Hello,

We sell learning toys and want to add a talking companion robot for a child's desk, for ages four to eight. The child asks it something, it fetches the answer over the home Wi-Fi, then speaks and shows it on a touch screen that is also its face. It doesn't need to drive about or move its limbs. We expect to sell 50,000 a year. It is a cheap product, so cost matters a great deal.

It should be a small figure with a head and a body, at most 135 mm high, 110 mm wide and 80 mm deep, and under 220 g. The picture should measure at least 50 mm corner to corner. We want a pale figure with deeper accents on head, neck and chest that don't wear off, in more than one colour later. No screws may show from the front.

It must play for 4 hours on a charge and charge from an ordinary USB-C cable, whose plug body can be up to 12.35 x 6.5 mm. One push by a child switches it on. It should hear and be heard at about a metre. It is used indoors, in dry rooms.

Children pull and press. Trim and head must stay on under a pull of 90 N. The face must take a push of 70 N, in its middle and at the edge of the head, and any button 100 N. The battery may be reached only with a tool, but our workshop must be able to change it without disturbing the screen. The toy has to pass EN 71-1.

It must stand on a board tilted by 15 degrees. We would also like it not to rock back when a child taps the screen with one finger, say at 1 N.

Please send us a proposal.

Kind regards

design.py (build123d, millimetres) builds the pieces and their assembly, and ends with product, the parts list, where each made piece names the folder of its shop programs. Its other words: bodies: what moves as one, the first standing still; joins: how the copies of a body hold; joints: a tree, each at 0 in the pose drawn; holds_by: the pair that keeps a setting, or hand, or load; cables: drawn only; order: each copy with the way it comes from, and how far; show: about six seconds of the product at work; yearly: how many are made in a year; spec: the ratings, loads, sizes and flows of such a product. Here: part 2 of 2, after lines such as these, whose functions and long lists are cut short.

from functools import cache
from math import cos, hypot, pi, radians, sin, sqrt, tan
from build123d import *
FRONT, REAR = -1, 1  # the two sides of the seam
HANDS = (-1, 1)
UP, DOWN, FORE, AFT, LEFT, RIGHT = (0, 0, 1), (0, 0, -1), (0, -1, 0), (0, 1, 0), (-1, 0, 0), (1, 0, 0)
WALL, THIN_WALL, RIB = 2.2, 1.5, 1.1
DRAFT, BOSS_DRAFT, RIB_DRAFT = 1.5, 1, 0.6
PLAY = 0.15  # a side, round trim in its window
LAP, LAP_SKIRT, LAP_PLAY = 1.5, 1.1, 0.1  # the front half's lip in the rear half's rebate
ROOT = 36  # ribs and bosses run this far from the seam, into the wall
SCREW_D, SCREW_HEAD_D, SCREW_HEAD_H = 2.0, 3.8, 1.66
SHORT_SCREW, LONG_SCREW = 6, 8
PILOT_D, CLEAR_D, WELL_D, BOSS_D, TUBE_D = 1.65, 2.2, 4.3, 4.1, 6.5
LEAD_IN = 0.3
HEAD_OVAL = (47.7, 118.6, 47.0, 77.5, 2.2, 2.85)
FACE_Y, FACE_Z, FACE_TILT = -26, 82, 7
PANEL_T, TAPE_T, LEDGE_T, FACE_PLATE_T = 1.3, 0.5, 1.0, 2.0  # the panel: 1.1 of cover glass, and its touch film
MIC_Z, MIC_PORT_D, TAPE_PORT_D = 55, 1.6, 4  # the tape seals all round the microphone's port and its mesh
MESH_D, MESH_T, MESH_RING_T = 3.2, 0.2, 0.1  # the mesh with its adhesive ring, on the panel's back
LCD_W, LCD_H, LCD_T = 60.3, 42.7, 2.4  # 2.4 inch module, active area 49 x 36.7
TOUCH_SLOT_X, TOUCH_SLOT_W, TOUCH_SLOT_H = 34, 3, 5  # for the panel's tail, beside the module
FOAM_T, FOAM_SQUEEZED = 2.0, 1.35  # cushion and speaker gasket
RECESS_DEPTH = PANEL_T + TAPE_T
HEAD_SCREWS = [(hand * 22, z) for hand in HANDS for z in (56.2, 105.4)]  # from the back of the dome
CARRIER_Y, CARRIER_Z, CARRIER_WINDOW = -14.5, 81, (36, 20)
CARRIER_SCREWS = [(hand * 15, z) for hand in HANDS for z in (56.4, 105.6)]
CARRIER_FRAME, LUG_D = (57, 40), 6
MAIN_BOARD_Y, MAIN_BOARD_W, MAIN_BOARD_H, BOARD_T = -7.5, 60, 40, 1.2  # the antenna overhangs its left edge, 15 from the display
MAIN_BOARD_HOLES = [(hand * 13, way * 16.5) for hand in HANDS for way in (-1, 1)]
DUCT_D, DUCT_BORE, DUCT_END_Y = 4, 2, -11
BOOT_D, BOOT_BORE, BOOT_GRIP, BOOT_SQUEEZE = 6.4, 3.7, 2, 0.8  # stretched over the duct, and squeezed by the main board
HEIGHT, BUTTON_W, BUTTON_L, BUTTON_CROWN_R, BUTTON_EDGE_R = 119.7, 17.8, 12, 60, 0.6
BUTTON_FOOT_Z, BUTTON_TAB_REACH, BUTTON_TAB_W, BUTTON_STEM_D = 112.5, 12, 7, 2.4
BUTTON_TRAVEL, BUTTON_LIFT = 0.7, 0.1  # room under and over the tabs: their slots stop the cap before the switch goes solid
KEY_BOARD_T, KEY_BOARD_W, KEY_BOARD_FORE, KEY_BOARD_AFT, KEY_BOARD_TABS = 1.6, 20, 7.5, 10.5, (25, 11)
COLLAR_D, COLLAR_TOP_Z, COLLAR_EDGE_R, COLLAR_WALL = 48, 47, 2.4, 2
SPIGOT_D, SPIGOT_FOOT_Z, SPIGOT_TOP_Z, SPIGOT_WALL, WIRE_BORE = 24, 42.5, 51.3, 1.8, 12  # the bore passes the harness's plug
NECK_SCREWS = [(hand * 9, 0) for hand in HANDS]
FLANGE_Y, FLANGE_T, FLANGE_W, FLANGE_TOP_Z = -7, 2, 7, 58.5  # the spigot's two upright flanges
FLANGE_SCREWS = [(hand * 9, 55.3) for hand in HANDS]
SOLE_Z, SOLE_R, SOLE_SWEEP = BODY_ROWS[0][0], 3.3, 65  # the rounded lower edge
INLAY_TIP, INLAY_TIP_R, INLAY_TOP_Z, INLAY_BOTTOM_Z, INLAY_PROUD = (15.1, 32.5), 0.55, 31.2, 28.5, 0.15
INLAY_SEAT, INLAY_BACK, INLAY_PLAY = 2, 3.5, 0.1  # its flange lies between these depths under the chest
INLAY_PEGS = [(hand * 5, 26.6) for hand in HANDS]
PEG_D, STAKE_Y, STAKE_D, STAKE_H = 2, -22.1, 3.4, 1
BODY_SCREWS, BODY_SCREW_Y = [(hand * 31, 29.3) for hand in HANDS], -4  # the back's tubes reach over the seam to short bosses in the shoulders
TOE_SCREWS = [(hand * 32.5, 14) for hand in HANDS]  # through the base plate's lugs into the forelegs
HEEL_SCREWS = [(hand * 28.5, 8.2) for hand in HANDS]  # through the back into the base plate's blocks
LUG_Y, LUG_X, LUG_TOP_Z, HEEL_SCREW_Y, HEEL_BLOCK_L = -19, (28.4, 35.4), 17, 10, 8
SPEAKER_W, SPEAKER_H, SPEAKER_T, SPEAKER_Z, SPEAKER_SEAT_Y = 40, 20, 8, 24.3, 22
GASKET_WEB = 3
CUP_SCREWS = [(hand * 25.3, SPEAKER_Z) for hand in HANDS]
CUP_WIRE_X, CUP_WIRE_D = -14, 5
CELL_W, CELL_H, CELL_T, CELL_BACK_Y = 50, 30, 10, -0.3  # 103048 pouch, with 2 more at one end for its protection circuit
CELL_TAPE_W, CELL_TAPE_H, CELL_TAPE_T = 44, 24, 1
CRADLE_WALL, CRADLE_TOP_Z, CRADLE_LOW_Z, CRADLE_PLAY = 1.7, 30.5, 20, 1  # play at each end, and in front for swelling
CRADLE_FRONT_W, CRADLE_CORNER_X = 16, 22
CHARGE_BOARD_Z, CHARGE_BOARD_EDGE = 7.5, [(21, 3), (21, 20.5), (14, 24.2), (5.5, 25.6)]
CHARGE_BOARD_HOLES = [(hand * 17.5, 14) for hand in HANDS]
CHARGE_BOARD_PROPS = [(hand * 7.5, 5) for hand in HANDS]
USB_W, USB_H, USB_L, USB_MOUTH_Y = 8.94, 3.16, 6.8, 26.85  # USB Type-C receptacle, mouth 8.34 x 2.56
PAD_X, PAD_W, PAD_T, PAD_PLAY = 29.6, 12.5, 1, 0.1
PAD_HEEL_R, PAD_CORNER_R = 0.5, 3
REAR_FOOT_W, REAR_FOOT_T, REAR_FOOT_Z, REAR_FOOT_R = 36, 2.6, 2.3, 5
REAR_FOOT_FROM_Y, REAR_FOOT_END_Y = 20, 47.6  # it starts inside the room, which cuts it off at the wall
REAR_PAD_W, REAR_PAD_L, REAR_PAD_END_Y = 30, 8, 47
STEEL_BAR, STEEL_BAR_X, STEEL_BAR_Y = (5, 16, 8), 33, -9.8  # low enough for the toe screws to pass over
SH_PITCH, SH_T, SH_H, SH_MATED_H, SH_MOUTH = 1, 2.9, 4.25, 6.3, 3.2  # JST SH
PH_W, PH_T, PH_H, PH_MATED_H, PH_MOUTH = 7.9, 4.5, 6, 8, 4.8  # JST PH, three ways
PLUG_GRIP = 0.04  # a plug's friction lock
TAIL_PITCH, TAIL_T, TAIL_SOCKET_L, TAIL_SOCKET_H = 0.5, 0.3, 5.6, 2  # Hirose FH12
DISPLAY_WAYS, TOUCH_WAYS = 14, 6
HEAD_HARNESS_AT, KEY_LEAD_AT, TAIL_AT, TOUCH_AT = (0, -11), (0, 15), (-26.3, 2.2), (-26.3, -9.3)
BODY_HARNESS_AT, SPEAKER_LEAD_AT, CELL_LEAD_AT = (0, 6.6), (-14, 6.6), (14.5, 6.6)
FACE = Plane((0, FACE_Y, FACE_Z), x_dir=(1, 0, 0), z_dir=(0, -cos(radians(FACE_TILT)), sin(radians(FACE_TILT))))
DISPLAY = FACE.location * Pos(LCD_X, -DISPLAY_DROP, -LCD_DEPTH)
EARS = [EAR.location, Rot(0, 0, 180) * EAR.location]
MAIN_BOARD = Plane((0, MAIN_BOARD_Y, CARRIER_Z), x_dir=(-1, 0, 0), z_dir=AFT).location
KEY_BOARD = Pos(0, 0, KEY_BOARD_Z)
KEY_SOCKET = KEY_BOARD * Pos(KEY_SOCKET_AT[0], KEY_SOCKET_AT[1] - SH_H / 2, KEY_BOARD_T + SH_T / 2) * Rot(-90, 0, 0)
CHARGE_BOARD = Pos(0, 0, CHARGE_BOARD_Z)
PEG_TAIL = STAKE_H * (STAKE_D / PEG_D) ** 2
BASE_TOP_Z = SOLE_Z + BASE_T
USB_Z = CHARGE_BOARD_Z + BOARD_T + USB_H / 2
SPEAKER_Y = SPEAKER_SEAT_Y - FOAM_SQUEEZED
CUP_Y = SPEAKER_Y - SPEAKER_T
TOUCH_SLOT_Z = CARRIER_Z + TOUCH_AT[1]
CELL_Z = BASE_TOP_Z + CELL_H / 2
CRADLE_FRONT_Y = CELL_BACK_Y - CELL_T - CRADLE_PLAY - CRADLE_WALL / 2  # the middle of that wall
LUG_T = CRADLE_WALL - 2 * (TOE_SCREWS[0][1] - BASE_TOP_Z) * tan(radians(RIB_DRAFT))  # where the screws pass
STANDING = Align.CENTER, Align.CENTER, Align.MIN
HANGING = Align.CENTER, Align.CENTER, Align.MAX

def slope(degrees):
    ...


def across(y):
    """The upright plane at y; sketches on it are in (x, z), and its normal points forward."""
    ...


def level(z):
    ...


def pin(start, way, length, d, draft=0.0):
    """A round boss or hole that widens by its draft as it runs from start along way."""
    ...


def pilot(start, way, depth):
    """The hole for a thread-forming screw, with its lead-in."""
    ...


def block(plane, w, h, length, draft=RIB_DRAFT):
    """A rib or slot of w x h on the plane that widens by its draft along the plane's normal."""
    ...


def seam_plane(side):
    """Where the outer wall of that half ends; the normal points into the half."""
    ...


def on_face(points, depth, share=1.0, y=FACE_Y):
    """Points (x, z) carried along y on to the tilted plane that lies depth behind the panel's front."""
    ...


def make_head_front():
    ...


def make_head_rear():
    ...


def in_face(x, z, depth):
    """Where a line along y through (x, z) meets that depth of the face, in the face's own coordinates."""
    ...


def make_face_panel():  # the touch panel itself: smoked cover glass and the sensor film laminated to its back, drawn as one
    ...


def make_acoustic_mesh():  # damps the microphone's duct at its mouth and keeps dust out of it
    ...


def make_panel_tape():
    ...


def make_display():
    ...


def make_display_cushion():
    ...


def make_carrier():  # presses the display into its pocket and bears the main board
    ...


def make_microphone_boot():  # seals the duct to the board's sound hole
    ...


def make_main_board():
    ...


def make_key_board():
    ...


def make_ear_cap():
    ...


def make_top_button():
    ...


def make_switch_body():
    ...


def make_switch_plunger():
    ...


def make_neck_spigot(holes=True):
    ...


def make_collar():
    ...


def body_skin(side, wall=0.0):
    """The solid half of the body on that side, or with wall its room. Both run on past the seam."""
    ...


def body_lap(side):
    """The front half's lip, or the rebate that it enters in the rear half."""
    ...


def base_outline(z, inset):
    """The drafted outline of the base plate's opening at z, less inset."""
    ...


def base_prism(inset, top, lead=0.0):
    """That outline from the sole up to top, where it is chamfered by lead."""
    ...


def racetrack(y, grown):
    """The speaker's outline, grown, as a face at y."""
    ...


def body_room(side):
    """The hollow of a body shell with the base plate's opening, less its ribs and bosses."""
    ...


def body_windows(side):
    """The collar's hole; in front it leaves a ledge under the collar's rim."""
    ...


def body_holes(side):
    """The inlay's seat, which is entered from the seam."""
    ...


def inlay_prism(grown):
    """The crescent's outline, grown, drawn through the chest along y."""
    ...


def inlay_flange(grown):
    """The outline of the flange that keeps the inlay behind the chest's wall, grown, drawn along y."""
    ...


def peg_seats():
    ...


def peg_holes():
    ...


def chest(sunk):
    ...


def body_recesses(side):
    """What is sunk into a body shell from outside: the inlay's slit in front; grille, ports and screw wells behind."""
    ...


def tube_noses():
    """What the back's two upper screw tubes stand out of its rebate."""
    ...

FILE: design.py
def rear_foot():
    """The back's flat foot, which narrows by its draft as it runs aft."""
    start = Plane((0, REAR_FOOT_FROM_Y, REAR_FOOT_Z), x_dir=(1, 0, 0), z_dir=AFT)
    with BuildPart() as foot:
        add(block(start, REAR_FOOT_W, REAR_FOOT_T, REAR_FOOT_END_Y - REAR_FOOT_FROM_Y, -RIB_DRAFT))
        end = foot.faces().sort_by(Axis.Y)[-1].edges().sort_by(Axis.X)
        fillet([end[0], end[-1]], REAR_FOOT_R)
    return foot.part


def body_shell(side):
    with BuildPart() as shell:
        add(body_skin(side))
        split(bisect_by=seam_plane(side))
        add(body_lap(side), mode=Mode.ADD if side == FRONT else Mode.SUBTRACT)
        if side == REAR:
            add(rear_foot())
        add(body_room(side), mode=Mode.SUBTRACT)
        add(body_windows(side), mode=Mode.SUBTRACT)
        if side == FRONT:
            add(body_holes(side), mode=Mode.SUBTRACT)
        else:
            add(tube_noses())
        add(body_recesses(side), mode=Mode.SUBTRACT)
    return shell.part


def make_body_front(staked=True):
    """staked: with the heads that are melted on to its pegs once the inlay is in."""
    with BuildPart() as shell:
        add(body_shell(FRONT))
        if staked:
            add([pin((x, STAKE_Y, z), AFT, PEG_TAIL + 1, STAKE_D) for x, z in INLAY_PEGS], mode=Mode.SUBTRACT)
            add([pin((x, STAKE_Y, z), AFT, STAKE_H, STAKE_D) for x, z in INLAY_PEGS])
    return shell.part


def make_body_rear():
    return body_shell(REAR)


def make_chest_inlay():
    with BuildPart() as inlay:
        add(inlay_flange(0))
        add(chest(INLAY_SEAT), mode=Mode.INTERSECT)
        with BuildPart():
            add(inlay_prism(0))
            add(chest(-INLAY_PROUD), mode=Mode.INTERSECT)
        add(chest(INLAY_BACK), mode=Mode.SUBTRACT)
        add(peg_seats())
        add(peg_holes(), mode=Mode.SUBTRACT)
    return inlay.part


def base_holes():
    """The holes of the base plate's lugs and the pilot holes of its blocks, all entered from behind."""
    return [*[pin((x, LUG_Y + CRADLE_WALL, z), FORE, 2 * CRADLE_WALL, CLEAR_D) for x, z in TOE_SCREWS],
            *[pilot((x, HEEL_SCREW_Y, z), FORE, LONG_SCREW - 0.8) for x, z in HEEL_SCREWS]]


def base_pockets():
    """They hollow the blocks from below."""
    return [block(Plane((x, HEEL_SCREW_Y - HEEL_BLOCK_L / 2, SOLE_Z)), 2, HEEL_BLOCK_L - 2.4, z - BOSS_D / 2 - SOLE_Z, -RIB_DRAFT) for x, z in HEEL_SCREWS]


def pad_seat(hand):
    """The shallow band of the sole that a foot pad is stuck in."""
    return block(Plane((hand * PAD_X, 0, SOLE_Z)), PAD_W + 2 * PAD_PLAY, 2 * ROOT, PAD_T - SOLE_Z, 0)


def make_base_plate(holes=True):
    back_y = CELL_BACK_Y + CELL_TAPE_T + CRADLE_WALL / 2 - (CELL_Z - BASE_TOP_Z) * slope(RIB_DRAFT)
    end_x, (lug_from, lug_to) = CELL_W / 2 + CRADLE_PLAY + CRADLE_WALL / 2, LUG_X
    corner_to = lug_from + CRADLE_WALL
    wall = lambda x, y, w, long, top: block(Plane((x, y, BASE_TOP_Z)), w, long, top - BASE_TOP_Z, -RIB_DRAFT)
    with BuildPart() as base:
        add(base_prism(PLAY, BASE_TOP_Z, LEAD_IN))
        add([pad_seat(hand) for hand in HANDS], mode=Mode.SUBTRACT)
        # the cell's cradle: a back wall that it is taped to, two end walls, and a front wall in three parts
        with BuildPart():
            add(wall(0, back_y, 2 * end_x + CRADLE_WALL, CRADLE_WALL, CRADLE_TOP_Z))
            for hand in HANDS:  # its shoulders slope, clear of the back's screw tubes
                split(bisect_by=Plane((hand * (end_x + CRADLE_WALL / 2), 0, CRADLE_LOW_Z), z_dir=(-2 * hand, 0, -1)))
        add(wall(0, CRADLE_FRONT_Y, CRADLE_FRONT_W, CRADLE_WALL, CRADLE_LOW_Z))
        for hand in HANDS:
            add(wall(hand * end_x, (back_y + CRADLE_FRONT_Y) / 2, CRADLE_WALL, back_y - CRADLE_FRONT_Y, CRADLE_LOW_Z))
            add(wall(hand * (CRADLE_CORNER_X + corner_to) / 2, CRADLE_FRONT_Y, corner_to - CRADLE_CORNER_X, CRADLE_WALL, CRADLE_LOW_Z))
        # the lugs that are screwed into the forelegs, each tied to the cradle
        for hand in HANDS:
            add(wall(hand * (lug_from + lug_to) / 2, LUG_Y, lug_to - lug_from, CRADLE_WALL, LUG_TOP_Z))
            add(wall(hand * (lug_from + corner_to) / 2, (CRADLE_FRONT_Y + LUG_Y) / 2, CRADLE_WALL, CRADLE_FRONT_Y - LUG_Y, LUG_TOP_Z))
        # the blocks that the back is screwed to
        for x, z in HEEL_SCREWS:
            add(wall(x, HEEL_SCREW_Y - HEEL_BLOCK_L / 2, BOSS_D + 0.2, HEEL_BLOCK_L + 0.1, z + BOSS_D / 2))
        add(base_pockets(), mode=Mode.SUBTRACT)
        if holes:
            add(base_holes(), mode=Mode.SUBTRACT)
        # posts of the charging board
        for d, spots in ((BOSS_D, CHARGE_BOARD_HOLES), (2, CHARGE_BOARD_PROPS)):
            add([pin((x, y, CHARGE_BOARD_Z), DOWN, CHARGE_BOARD_Z - BASE_TOP_Z, d, RIB_DRAFT) for x, y in spots])
        add([pilot((x, y, CHARGE_BOARD_Z), DOWN, SHORT_SCREW - 0.6) for x, y in CHARGE_BOARD_HOLES], mode=Mode.SUBTRACT)
    return base.part


def make_foot_pad():
    with BuildPart() as pad:
        with BuildSketch() as outline:
            add(Pos(0, 0, -SOLE_Z) * Face(base_outline(SOLE_Z, PLAY + PAD_PLAY)))
            with Locations((PAD_X, 0)):
                Rectangle(PAD_W, 2 * ROOT, mode=Mode.INTERSECT)
            fillet(outline.vertices().sort_by(Axis.Y)[:-1], PAD_CORNER_R)
            fillet(outline.vertices().sort_by(Axis.Y)[-1], PAD_HEEL_R)
        extrude(amount=PAD_T, dir=UP)
    return pad.part


def make_left_foot_pad():
    with BuildPart() as pad:
        mirror(make_foot_pad(), about=Plane.YZ)
    return pad.part


def make_rear_pad():  # fills the gap between the desk and the rear foot's drafted underside
    with BuildPart() as pad:
        with BuildSketch():
            with Locations((0, REAR_PAD_END_Y - REAR_PAD_L / 2)):
                RectangleRounded(REAR_PAD_W, REAR_PAD_L, PAD_CORNER_R)
        extrude(amount=2 * PAD_T)
        add(rear_foot(), mode=Mode.SUBTRACT)
    return pad.part


def make_steel_bar():
    with BuildPart() as bar:
        Box(*STEEL_BAR, align=STANDING)
    return bar.part


def make_speaker():  # front at z = 0
    with BuildPart() as speaker:
        with BuildSketch():
            SlotOverall(SPEAKER_W, SPEAKER_H)
        extrude(amount=2.5)
        with BuildSketch(level(2.5)):
            SlotOverall(SPEAKER_W - 3, SPEAKER_H - 3)
        extrude(amount=2, taper=20)
        Cylinder(7.5, SPEAKER_T, align=STANDING)
        with BuildSketch():
            SlotOverall(SPEAKER_W - 2 * GASKET_WEB, SPEAKER_H - 2 * GASKET_WEB)
        extrude(amount=1.5, taper=50, mode=Mode.SUBTRACT)
    return speaker.part


def make_speaker_gasket():
    with BuildPart() as gasket:
        with BuildSketch():
            SlotOverall(SPEAKER_W, SPEAKER_H)
            SlotOverall(SPEAKER_W - 2 * GASKET_WEB, SPEAKER_H - 2 * GASKET_WEB, mode=Mode.SUBTRACT)
        extrude(amount=FOAM_T)
    return gasket.part


def make_speaker_cup():  # its floor presses the speaker on to the gasket
    with BuildPart() as cup:
        loft([racetrack(CUP_Y, 1.6), racetrack(SPEAKER_Y, 1.45)])
        loft([racetrack(CUP_Y, 0.1), racetrack(SPEAKER_Y, 0.25)], mode=Mode.SUBTRACT)
        with BuildSketch(across(CUP_Y)):
            with Locations((0, SPEAKER_Z)):
                SlotOverall(SPEAKER_W + 3.2, SPEAKER_H + 3.2)
                SlotCenterToCenter(2 * CUP_SCREWS[1][0], LUG_D)
            with Locations(*CUP_SCREWS):
                Circle(CLEAR_D / 2, mode=Mode.SUBTRACT)
            with Locations((CUP_WIRE_X, SPEAKER_Z)):
                Circle(CUP_WIRE_D / 2, mode=Mode.SUBTRACT)
        extrude(amount=THIN_WALL)
    return cup.part


def make_cell():
    with BuildPart() as cell:
        Box(CELL_W, CELL_T, CELL_H, align=(Align.CENTER, Align.MAX, Align.MIN))
        fillet(cell.edges().filter_by(Axis.X), 1.5)
    return cell.part


def make_cell_tape():
    with BuildPart() as tape:
        with BuildSketch():
            RectangleRounded(CELL_TAPE_W, CELL_TAPE_H, 1)
        extrude(amount=CELL_TAPE_T)
    return tape.part


def make_charging_board():
    with BuildPart() as board:
        with BuildSketch() as outline:
            Polygon(*CHARGE_BOARD_EDGE, *[(-x, y) for x, y in CHARGE_BOARD_EDGE[::-1]], align=None)
            fillet(outline.vertices(), 1)
            with Locations(*CHARGE_BOARD_HOLES):
                Circle(CLEAR_D / 2, mode=Mode.SUBTRACT)
        extrude(amount=BOARD_T)
    return board.part


# ---------------------------------------------------------------- plugs, sockets and screws


def keyed(w, t):
    """A plug's nose, with the rib that lets it in one way only."""
    with BuildSketch() as nose:
        Rectangle(w, t)
        with Locations((w / 2 - 0.3, t / 2)):
            Rectangle(0.6, 0.6)
    return nose.sketch


def socket(w, t, high, mouth):
    with BuildPart() as housing:
        Box(w, t, high, align=STANDING)
        with BuildSketch(level(high)):
            add(keyed(w - 1.6, t - 1.3))
        extrude(amount=-mouth, mode=Mode.SUBTRACT)
    return housing.part


def plug(w, t, high, mouth, mated):
    with BuildPart() as housing:
        with BuildSketch(level(high)):
            add(keyed(w - 1.6 + PLUG_GRIP, t - 1.3 + PLUG_GRIP))
        extrude(amount=-mouth)
        with Locations((0, 0, high)):
            Box(w - 1, t - 0.1, mated - high, align=STANDING)
    return housing.part


def make_harness_socket():
    return socket(6 * SH_PITCH + 2, SH_T, SH_H, SH_MOUTH)


def make_harness_plug():
    return plug(6 * SH_PITCH + 2, SH_T, SH_H, SH_MOUTH, SH_MATED_H)


def make_lead_socket():
    return socket(2 * SH_PITCH + 2, SH_T, SH_H, SH_MOUTH)


def make_lead_plug():
    return plug(2 * SH_PITCH + 2, SH_T, SH_H, SH_MOUTH, SH_MATED_H)


def make_cell_socket():
    return socket(PH_W, PH_T, PH_H, PH_MOUTH)


def make_cell_plug():
    return plug(PH_W, PH_T, PH_H, PH_MOUTH, PH_MATED_H)


def flat_socket(ways):
    tail_w = (ways + 1) * TAIL_PITCH
    with BuildPart() as housing:
        Box(tail_w + 2.6, TAIL_SOCKET_L, TAIL_SOCKET_H, align=STANDING)
        with Locations((0, -TAIL_SOCKET_L / 2, TAIL_SOCKET_H / 2)):
            Box(tail_w + 0.1, TAIL_SOCKET_L, TAIL_T + 0.1, mode=Mode.SUBTRACT)
    return housing.part


def make_tail_socket():
    return flat_socket(DISPLAY_WAYS)


def make_touch_socket():
    return flat_socket(TOUCH_WAYS)


def make_usb_socket():  # mouth at z = 0
    with BuildPart() as shell:
        with BuildSketch():
            RectangleRounded(USB_W, USB_H, 1.2)
        extrude(amount=USB_L)
        with BuildSketch():
            SlotOverall(8.34, 2.56)
        extrude(amount=6.2, mode=Mode.SUBTRACT)
        with Locations((0, 0, USB_L)):
            Box(6.69, 0.7, USB_L - 1.6, align=HANGING)
    return shell.part


def make_screw(length):
    with BuildPart() as screw:
        with BuildSketch(Plane.XZ):
            r, head = SCREW_D / 2, SCREW_HEAD_D / 2
            Polygon((0, -length), (0.2, -length), (r, 1.6 - length), (r, 0), (head, 0), (head, 0.96), (1.3, SCREW_HEAD_H), (0, SCREW_HEAD_H), align=None)
        revolve(axis=Axis.Z)
        with Locations((0, 0, SCREW_HEAD_H)):
            Box(2, 0.5, 0.9, align=HANGING, mode=Mode.SUBTRACT)
            Box(0.5, 2, 0.9, align=HANGING, mode=Mode.SUBTRACT)
    return screw.part


def facing(point, way):
    """The place of a screw whose head bears at point and faces that way."""
    return Plane(point, z_dir=way).location


def on_board(board, spot, high=BOARD_T):
    return board * Pos(*spot, high)


HEAD_HARNESS = on_board(MAIN_BOARD, HEAD_HARNESS_AT) * Rot(0, 0, 180)
TAIL_SOCKET, TOUCH_SOCKET = (on_board(MAIN_BOARD, spot) * Rot(0, 0, -90) for spot in (TAIL_AT, TOUCH_AT))

if __name__ == "__main__":
    ear_cap = make_ear_cap()
    steel_bar = make_steel_bar()
    short_screw, long_screw = make_screw(SHORT_SCREW), make_screw(LONG_SCREW)
    harness_socket, harness_plug = make_harness_socket(), make_harness_plug()
    lead_socket, lead_plug = make_lead_socket(), make_lead_plug()
    harness_ends = [HEAD_HARNESS, on_board(CHARGE_BOARD, BODY_HARNESS_AT)]
    lead_ends = [on_board(MAIN_BOARD, KEY_LEAD_AT), on_board(CHARGE_BOARD, SPEAKER_LEAD_AT)]
    assembly = Compound(children=[
        Location() * make_body_front(),  # Body front-1
        Location() * make_body_rear(),  # Body rear-1
        Location() * make_chest_inlay(),  # Chest inlay-1
        Location() * make_base_plate(),  # Base plate-1
        Location() * make_foot_pad(),  # Foot pad-1
        Location() * make_left_foot_pad(),  # Left foot pad-1
        Location() * make_rear_pad(),  # Rear pad-1
        *[Pos(hand * STEEL_BAR_X, STEEL_BAR_Y, BASE_TOP_Z) * steel_bar for hand in HANDS],  # Steel bar
        Pos(0, CELL_BACK_Y, BASE_TOP_Z) * make_cell(),  # Cell-1
        facing((0, CELL_BACK_Y, CELL_Z), AFT) * Rot(0, 0, 90) * make_cell_tape(),  # Cell tape-1
        CHARGE_BOARD * make_charging_board(),  # Charging board-1
        across(USB_MOUTH_Y).location * Pos(0, USB_Z) * make_usb_socket(),  # USB socket-1
        on_board(CHARGE_BOARD, CELL_LEAD_AT) * make_cell_socket(),  # Cell socket-1
        on_board(CHARGE_BOARD, CELL_LEAD_AT) * make_cell_plug(),  # Cell plug-1
        across(SPEAKER_Y + FOAM_T).location * Pos(0, SPEAKER_Z) * make_speaker_gasket(),  # Speaker gasket-1
        across(SPEAKER_Y).location * Pos(0, SPEAKER_Z) * make_speaker(),  # Speaker-1
        Location() * make_speaker_cup(),  # Speaker cup-1
        Location() * make_collar(),  # Collar-1
        Location() * make_neck_spigot(),  # Neck spigot-1
        Location() * make_head_front(),  # Head front-1
        Location() * make_head_rear(),  # Head rear-1
        *[ear * ear_cap for ear in EARS],  # Ear cap
        Pos(0, 0, BUTTON_FOOT_Z) * make_top_button(),  # Top button-1
        KEY_BOARD * make_key_board(),  # Key board-1
        on_board(KEY_BOARD, (0, 0), KEY_BOARD_T) * make_switch_body(),  # Key switch-1
        on_board(KEY_BOARD, (0, 0), KEY_BOARD_T) * make_switch_plunger(),  # Key switch plunger-1
        KEY_SOCKET * make_lead_socket(),  # Key socket-1
        FACE.offset(-PANEL_T).location * make_face_panel(),  # Face panel-1
        FACE.offset(-PANEL_T).location * Pos(*in_face(0, MIC_Z, PANEL_T / 2)) * make_acoustic_mesh(),  # Acoustic mesh-1
        FACE.offset(-RECESS_DEPTH).location * make_panel_tape(),  # Panel tape-1
        DISPLAY * make_display(),  # Display-1
        DISPLAY * Pos(0, 0, -LCD_T - FOAM_T) * make_display_cushion(),  # Display cushion-1
        Location() * make_carrier(),  # Carrier-1
        facing((0, DUCT_END_Y - BOOT_GRIP, MIC_Z), AFT) * make_microphone_boot(),  # Microphone boot-1
        MAIN_BOARD * make_main_board(),  # Main board-1
        TAIL_SOCKET * make_tail_socket(),  # Tail socket-1
        TOUCH_SOCKET * make_touch_socket(),  # Touch socket-1
        *[end * harness_socket for end in harness_ends],  # Harness socket
        *[end * harness_plug for end in harness_ends],  # Harness plug
        *[end * lead_socket for end in lead_ends],  # Lead socket
        *[end * lead_plug for end in (*lead_ends, KEY_SOCKET)],  # Lead plug
        *[facing((x, CARRIER_Y + THIN_WALL, z), AFT) * short_screw for x, z in CARRIER_SCREWS],  # Short screw
        *[on_board(MAIN_BOARD, spot) * short_screw for spot in MAIN_BOARD_HOLES],  # Short screw
        *[on_board(CHARGE_BOARD, spot) * short_screw for spot in CHARGE_BOARD_HOLES],  # Short screw
        *[facing((x, FLANGE_Y + FLANGE_T, z), AFT) * long_screw for x, z in FLANGE_SCREWS],  # Long screw
        *[facing((x, LAP + THIN_WALL, z), AFT) * long_screw for x, z in HEAD_SCREWS],  # Long screw
        *[facing((x, y, SPIGOT_FOOT_Z - COLLAR_WALL), DOWN) * long_screw for x, y in NECK_SCREWS],  # Long screw
        *[facing((x, CUP_Y - THIN_WALL, z), FORE) * long_screw for x, z in CUP_SCREWS],  # Long screw
        *[facing((x, BODY_SCREW_Y + THIN_WALL, z), AFT) * long_screw for x, z in BODY_SCREWS],  # Long screw
        *[facing((x, LUG_Y + LUG_T / 2, z), AFT) * long_screw for x, z in TOE_SCREWS],  # Long screw
        *[facing((x, HEEL_SCREW_Y + THIN_WALL, z), AFT) * long_screw for x, z in HEEL_SCREWS],  # Long screw
    ])


def made(folder, material, finish, **more):
    return {"folder": folder, "material": material, "finish": finish, **more}


def bought(name, material, finish, grams):
    return {"bought": name, "material": material, "finish": finish, "grams": grams}


def copies(name, first, last):
    return [f"{name}-{k}" for k in range(first, last + 1)]


def put(names, way=None, travel=20):
    step = {"put": [names] if isinstance(names, str) else names}
    return {**step, "from": list(way), "travel": travel} if way else step


def lead(d, colours, *way):
    """Wires side by side, pin 1 first. way: (point, heading, the step from a wire to the one before it)."""
    middle = (len(colours) - 1) / 2
    return [{"d": d, "finish": f"{colour} plastic", "through": [["frame", Vector(point) + Vector(step) * (middle - k), heading] for point, heading, step in way]}
            for k, colour in enumerate(colours)]


def wire_end(place, high=SH_MATED_H):
    """Where the wires leave the plug at that place."""
    return (place * Pos(0, 0, high)).position


def flat_tail(start, heading, socket_place):
    """A flat tail from the face, round the carrier's right edge, into its socket."""
    end = (socket_place * Pos(0, -TAIL_SOCKET_L / 2, TAIL_SOCKET_H / 2)).position
    return lead(TAIL_T, ("#c8862a",), (start, heading, UP), ((TOUCH_SLOT_X + 0.4, start.Y + 2, start.Z), AFT, UP), ((TOUCH_SLOT_X + 0.4, end.Y - 4, end.Z), AFT, UP),
                (end + Vector(1.5, 0, 0), LEFT, UP), (end, LEFT, UP))


PALE, DEEP, DARK = "#efb4bc plastic", "#e2567a plastic", "#1c1c1e plastic"
TACT = "tactile switch 6 x 6 x 4.3 with silicone plunger, 2.6 N, closes at 0.25 mm, gives to 1 mm, with return spring"
TAIL_START = (DISPLAY * Pos(LCD_W / 2, TAIL_AT[1], TAIL_T - LCD_T)).position
TOUCH_START = Vector(on_face([(TOUCH_SLOT_X, TOUCH_SLOT_Z)], PANEL_T)[0])

product = {
    "name": "Kids' learning companion robot",
    "yearly": 50000,
    "pieces": {
        "Body front": made("body_front", "ABS", PALE, set=True),
        "Body rear": made("body_rear", "ABS", PALE),
        "Chest inlay": made("chest_inlay", "ABS", DEEP),
        "Base plate": made("base_plate", "ABS", PALE),
        "Foot pad": made("foot_pad", "rubber EPDM", "#c8c8c8 rubber"),
        "Left foot pad": made("left_foot_pad", "rubber EPDM", "#c8c8c8 rubber"),
        "Rear pad": made("rear_pad", "rubber EPDM", "#c8c8c8 rubber"),
        "Collar": made("collar", "ABS", DEEP),
        "Neck spigot": made("neck_spigot", "PC-ABS", DARK),
        "Head front": made("head_front", "ABS", PALE),
        "Head rear": made("head_rear", "ABS", PALE),
        "Ear cap": made("ear_cap", "ABS", DEEP),
        "Top button": made("top_button", "ABS", DEEP),
        "Panel tape": made("panel_tape", "foam", "black foam"),
        "Display cushion": made("display_cushion", "foam", "black foam"),
        "Carrier": made("carrier", "ABS", DARK),
        "Microphone boot": made("microphone_boot", "silicone", "black rubber"),
        "Speaker gasket": made("speaker_gasket", "foam", "black foam"),
        "Speaker cup": made("speaker_cup", "ABS", DARK),
        "Cell tape": made("cell_tape", "foam", "black foam"),
        "Main board": made("main_board", "FR4", "green"),
        "Key board": made("key_board", "FR4", "green"),
        "Charging board": made("charging_board", "FR4", "green"),
        "Face panel": bought("capacitive touch panel, 1.1 mm toughened smoked cover glass with sensor film and its controller on the tail, 3.3 V", "glass", "#020203 smoked", 12.5),
        "Acoustic mesh": bought(f"acoustic mesh, woven polyester, 260 rayl, on an adhesive ring {MESH_D} x {MIC_PORT_D}", "PET", "black", 0.002),
        "Display": bought("display module 2.4 inch TFT 320 x 240 with LED backlight, 3.3 V 0.25 W", "glass", "black", 11),
        "Speaker": bought("speaker 40 x 20, 4 ohm 2 W", "steel", "zinc steel", 10),
        "Cell": bought("lithium polymer cell 103048, 3.7 V 1500 mAh, 10 x 30 x 50 with its protection circuit and thermistor", "aluminium", "aluminium", 30),
        "Steel bar": bought("steel bar 8 x 5, 16 long, zinc plated", "steel", "zinc steel", 5),
        "Key switch": bought(TACT, "PA6", "black plastic", 0.25),
        "Key switch plunger": bought(TACT, "silicone", "black rubber", 0.05),
        "USB socket": bought("USB-C receptacle GCT USB4125, 5 V 3 A", "stainless steel 304", "stainless steel", 0.7),
        "Harness socket": bought("JST SH socket BM06B, 1 A", "PA6", "ivory plastic", 0.15),
        "Harness plug": bought("JST SH plug SHR-06V, 1 A", "PA6", "white plastic", 0.1),
        "Lead socket": bought("JST SH socket BM02B, 1 A", "PA6", "ivory plastic", 0.07),
        "Key socket": bought("JST SH socket SM02B, side entry, 1 A", "PA6", "ivory plastic", 0.07),
        "Lead plug": bought("JST SH plug SHR-02V, 1 A", "PA6", "white plastic", 0.05),
        "Cell socket": bought("JST PH socket B3B, 2 A", "PA6", "ivory plastic", 0.2),
        "Cell plug": bought("JST PH plug PHR-3, 2 A", "PA6", "white plastic", 0.15),
        "Tail socket": bought("FPC socket Hirose FH12-14S, latching", "PA6", "ivory plastic", 0.2),
        "Touch socket": bought("FPC socket Hirose FH12-6S, latching", "PA6", "ivory plastic", 0.12),
        "Short screw": {"bought": f"TAPPING 2x{SHORT_SCREW}"},
        "Long screw": {"bought": f"TAPPING 2x{LONG_SCREW}"},
    },
    "bodies": {"frame": ["Body front-1"], "button": ["Top button-1", "Key switch plunger-1"]},
    "joins": [
        ["Body front-1", "Chest inlay-1", "stake"],
        *[[pad, "Base plate-1", "glue"] for pad in ("Foot pad-1", "Left foot pad-1")],
        ["Rear pad-1", "Body rear-1", "glue"],
        *[[bar, "Base plate-1", "glue"] for bar in copies("Steel bar", 1, 2)],
        ["Cell tape-1", "Base plate-1", "glue"],
        ["Cell-1", "Cell tape-1", "glue"],
        ["Speaker gasket-1", "Speaker-1", "glue"],
        ["Panel tape-1", "Head front-1", "glue"],
        ["Face panel-1", "Panel tape-1", "glue"],
        ["Acoustic mesh-1", "Face panel-1", "glue"],
        ["Display cushion-1", "Display-1", "glue"],
        *[[name, "Main board-1", "solder"] for name in ("Harness socket-1", "Lead socket-1", "Tail socket-1", "Touch socket-1")],
        *[[name, "Charging board-1", "solder"] for name in ("Harness socket-2", "Lead socket-2", "Cell socket-1", "USB socket-1")],
        *[[name, "Key board-1", "solder"] for name in ("Key switch-1", "Key socket-1")],
        # The plugs hold by their friction locks, and come out by hand
        *[[f"{kind} plug-{k}", f"{kind} socket-{k}", "press"] for kind in ("Harness", "Lead") for k in (1, 2)],
        ["Lead plug-3", "Key socket-1", "press"],
        ["Cell plug-1", "Cell socket-1", "press"],
    ],
    # The cap lies on the switch's plunger, and the two are one body. The plunger's silicone takes up the tolerances: at the stop
    # the switch and its board bear under 10 N, and the rest of a hard push goes through the cap's tabs into the shells.
    "joints": [
        {"name": "top button", "type": "slide", "on": "frame", "moves": "button", "at": [0, 0, BUTTON_FOOT_Z], "axis": DOWN,
         "range": [0, BUTTON_TRAVEL], "holds_by": ["Key switch-1", "Key switch plunger-1"]},
    ],
    # Rails: VBUS, 5 V from the USB-C socket through a resettable fuse of 1.5 A, feeds the charger (0.6 A) and the system rail: 1.15 A at most.
    #   Cell, 3.7 V 1500 mAh: cell lead (plus, thermistor, minus) to the charging board.
    #   VSYS, 3.5 to 4.7 V, from VBUS or the cell: neck harness (1 A contacts) to the main board. 0.3 A mean; at full volume while
    #     sending 0.55 A from USB, and 0.7 A (0.97 A at the crests) from a nearly empty cell.
    #   3V3, 0.6 A, from the main board's step-down converter, which loses 0.2 W then: radio module, microphone, display and touch panel.
    # Speaker: MAX98357A on the main board, set to 3 dB, so 0.8 W at most; neck harness, charging board, speaker lead.
    # Top button: key lead to the main board. A press starts the converter and the radio module then holds it on; it lets go after
    #   a long press, or when the cell is down to 3.5 V. Switched off, as it is shipped, the robot draws about 15 uA.
    # Reset switch and charge status: neck harness.
    # Display (SPI) and touch panel (I2C): a flat tail each to the main board. The microphone sits on the main board (I2S).
    # There is no motor, and so no stop circuit.
    "cables": [
        *lead(0.8, ("red", "black", "yellow", "green", "blue", "white"),  # neck harness, 28 AWG, with its slack in the body
              (wire_end(HEAD_HARNESS), AFT, LEFT), ((0, 6, 64), DOWN, LEFT), ((0, 1.5, SPIGOT_TOP_Z), DOWN, LEFT), ((0, 1.5, SPIGOT_FOOT_Z - 1), DOWN, LEFT),
              ((5, 5.5, 35), (1, 0, -0.2), FORE), ((15, 5.5, 30.5), DOWN, FORE), ((7, 5.5, 26), (-1, 0, -0.3), FORE),
              (wire_end(on_board(CHARGE_BOARD, BODY_HARNESS_AT)), DOWN, LEFT)),
        *lead(0.7, ("white", "black"),  # key lead, 30 AWG
              (wire_end(KEY_SOCKET), AFT, RIGHT), ((0, 17, 103), DOWN, RIGHT), (wire_end(on_board(MAIN_BOARD, KEY_LEAD_AT)), FORE, RIGHT)),
        *lead(0.8, ("red", "black"),  # speaker lead, 28 AWG, 90 long: it is plugged in while the back lies beside the robot
              ((CUP_WIRE_X, SPEAKER_Y - 4.5, SPEAKER_Z), FORE, LEFT), ((CUP_WIRE_X, CUP_Y - 2, SPEAKER_Z), FORE, LEFT),
              ((-20, 7.5, 18.5), (-1, 0, -0.6), AFT), ((-31, 6.5, 13.5), LEFT, AFT), ((-36, 5, 18), UP, AFT), ((-30, 3.5, 22.5), RIGHT, AFT),
              ((-20, 3.5, 30), (1, 0, 1), AFT), ((-13, 3.5, 33.5), RIGHT, AFT), ((-8, 3.5, 28.5), DOWN, AFT),
              (wire_end(on_board(CHARGE_BOARD, SPEAKER_LEAD_AT)), DOWN, LEFT)),
        *lead(1.0, ("red", "yellow", "black"),  # cell lead, 26 AWG: plus, thermistor, minus
              ((CELL_W / 2, CELL_BACK_Y - CELL_T / 2, 23), RIGHT, (0, 0, 1.2)), ((32.5, -0.5, 22.5), AFT, (0, 0, 1.2)), ((26, 5.5, 22), LEFT, (0, 0, 1.2)),
              ((20, 4.8, 22.5), LEFT, (0, 0, 1.5)), (wire_end(on_board(CHARGE_BOARD, CELL_LEAD_AT), PH_MATED_H), DOWN, (-2, 0, 0))),
        # the flat tails of the display, 7.5 wide, and of the touch panel, 3.5 wide, are drawn by their thickness
        *flat_tail(TAIL_START, RIGHT, TAIL_SOCKET),
        *flat_tail(TOUCH_START, AFT, TOUCH_SOCKET),
    ],

    # No lead runs to the head's rear shell: all are plugged while the front lies open on its face. The harness's lower plug drops
    # through the spigot's bore, and then through the collar's as that goes on.
    # For service the dome comes off by four screws, the back by four, and the base by two more; panel and pads stay on.
    "order": [
        {"group": "main board", "steps": [put("Main board-1"), put(["Harness socket-1", "Lead socket-1", "Tail socket-1", "Touch socket-1"], AFT)]},
        {"group": "key board", "steps": [put("Key board-1"), put(["Key switch-1", "Key switch plunger-1"], UP), put("Key socket-1", UP)]},
        {"group": "charging board", "steps": [put("Charging board-1"), put(["Harness socket-2", "Lead socket-2", "Cell socket-1", "USB socket-1"], UP)]},
        {"group": "cell", "steps": [put("Cell-1"), put("Cell tape-1", AFT)]},
        {"group": "panel", "steps": [put("Face panel-1"), put("Acoustic mesh-1", AFT)]},
        {"group": "head", "steps": [
            put("Head front-1"), put("Panel tape-1", FORE), put("@panel", FORE),
            put("Display-1", AFT, 45), put("Display cushion-1", AFT, 45), put("Carrier-1", AFT, 40), put(copies("Short screw", 1, 4), AFT, 35),
            put("Microphone boot-1", AFT, 35), put("@main board", AFT, 30), put(copies("Short screw", 5, 8), AFT, 30),
            put("Neck spigot-1", AFT, 30), put(copies("Long screw", 1, 2), AFT, 35), put("@key board", AFT, 30), put("Top button-1", AFT, 30),
            put(["Harness plug-1", "Lead plug-1", "Lead plug-3"], AFT, 25), put(copies("Ear cap", 1, 2), AFT, 35),
            put("Head rear-1", AFT, 40), put(copies("Long screw", 3, 6), AFT, 45), put("Collar-1", DOWN), put(copies("Long screw", 7, 8), DOWN)]},
        {"group": "base", "steps": [
            put("Base plate-1"), put(copies("Steel bar", 1, 2), UP, 35), {"put": ["@cell"], "path": [[0, -CRADLE_PLAY / 2, 0], [0, 0, 35]]},
            put("@charging board", UP, 35), put(copies("Short screw", 9, 10), UP, 40), put(["Foot pad-1", "Left foot pad-1"], DOWN, 10)]},
        {"group": "back", "steps": [
            put("Body rear-1"), put("Rear pad-1", DOWN, 10), put("Speaker gasket-1", FORE, 30), put("Speaker-1", FORE, 30), put("Speaker cup-1", FORE, 30), put(copies("Long screw", 9, 10), FORE, 30)]},
        put("Body front-1"),
        put("Chest inlay-1", AFT, 35),
        put("@head", AFT, 75),
        put("@base", DOWN, 40),
        put(copies("Long screw", 13, 14), AFT, 50),
        put(["Harness plug-2", "Lead plug-2", "Cell plug-1"], UP, 8),
        put("@back", AFT, 45),
        put(copies("Long screw", 11, 12) + copies("Long screw", 15, 16), AFT, 45),
    ],
    "show": [
        {"move": {"top button": BUTTON_TRAVEL}, "seconds": 0.6},
        {"move": {"top button": 0}, "seconds": 0.4},
        {"light": True, "seconds": 2},
        {"move": {"top button": BUTTON_TRAVEL}, "seconds": 0.6},
        {"move": {"top button": 0}, "seconds": 0.4},
        {"light": True, "seconds": 2},
    ],
    "spec": {
        "size": [99.5, None, HEIGHT],
        "grams": 208,
        "volts": 3.7,
        "watts": 1.1,
        "run_hours": 4,
        "loads": [  # a toy's abuse tests: pull on trim and head, a hard push on the button, pushes against the face's rim and middle
            {"on": "Ear cap-1", "newtons": 90, "way": RIGHT},
            {"on": "Chest inlay-1", "newtons": 90, "way": FORE},
            {"on": "Head rear-1", "newtons": 90, "way": UP, "at": [0, BUTTON_L, HEAD_OVAL[1] - 2]},
            {"on": "Head front-1", "newtons": 70, "way": AFT, "at": [HEAD_OVAL[0] - 5, FACE_Y, FACE_Z]},
            {"on": "Face panel-1", "newtons": 70, "way": AFT, "at": [0, FACE_Y, FACE_Z]},
            {"on": "Top button-1", "newtons": 100, "way": DOWN},
        ],
    },
}
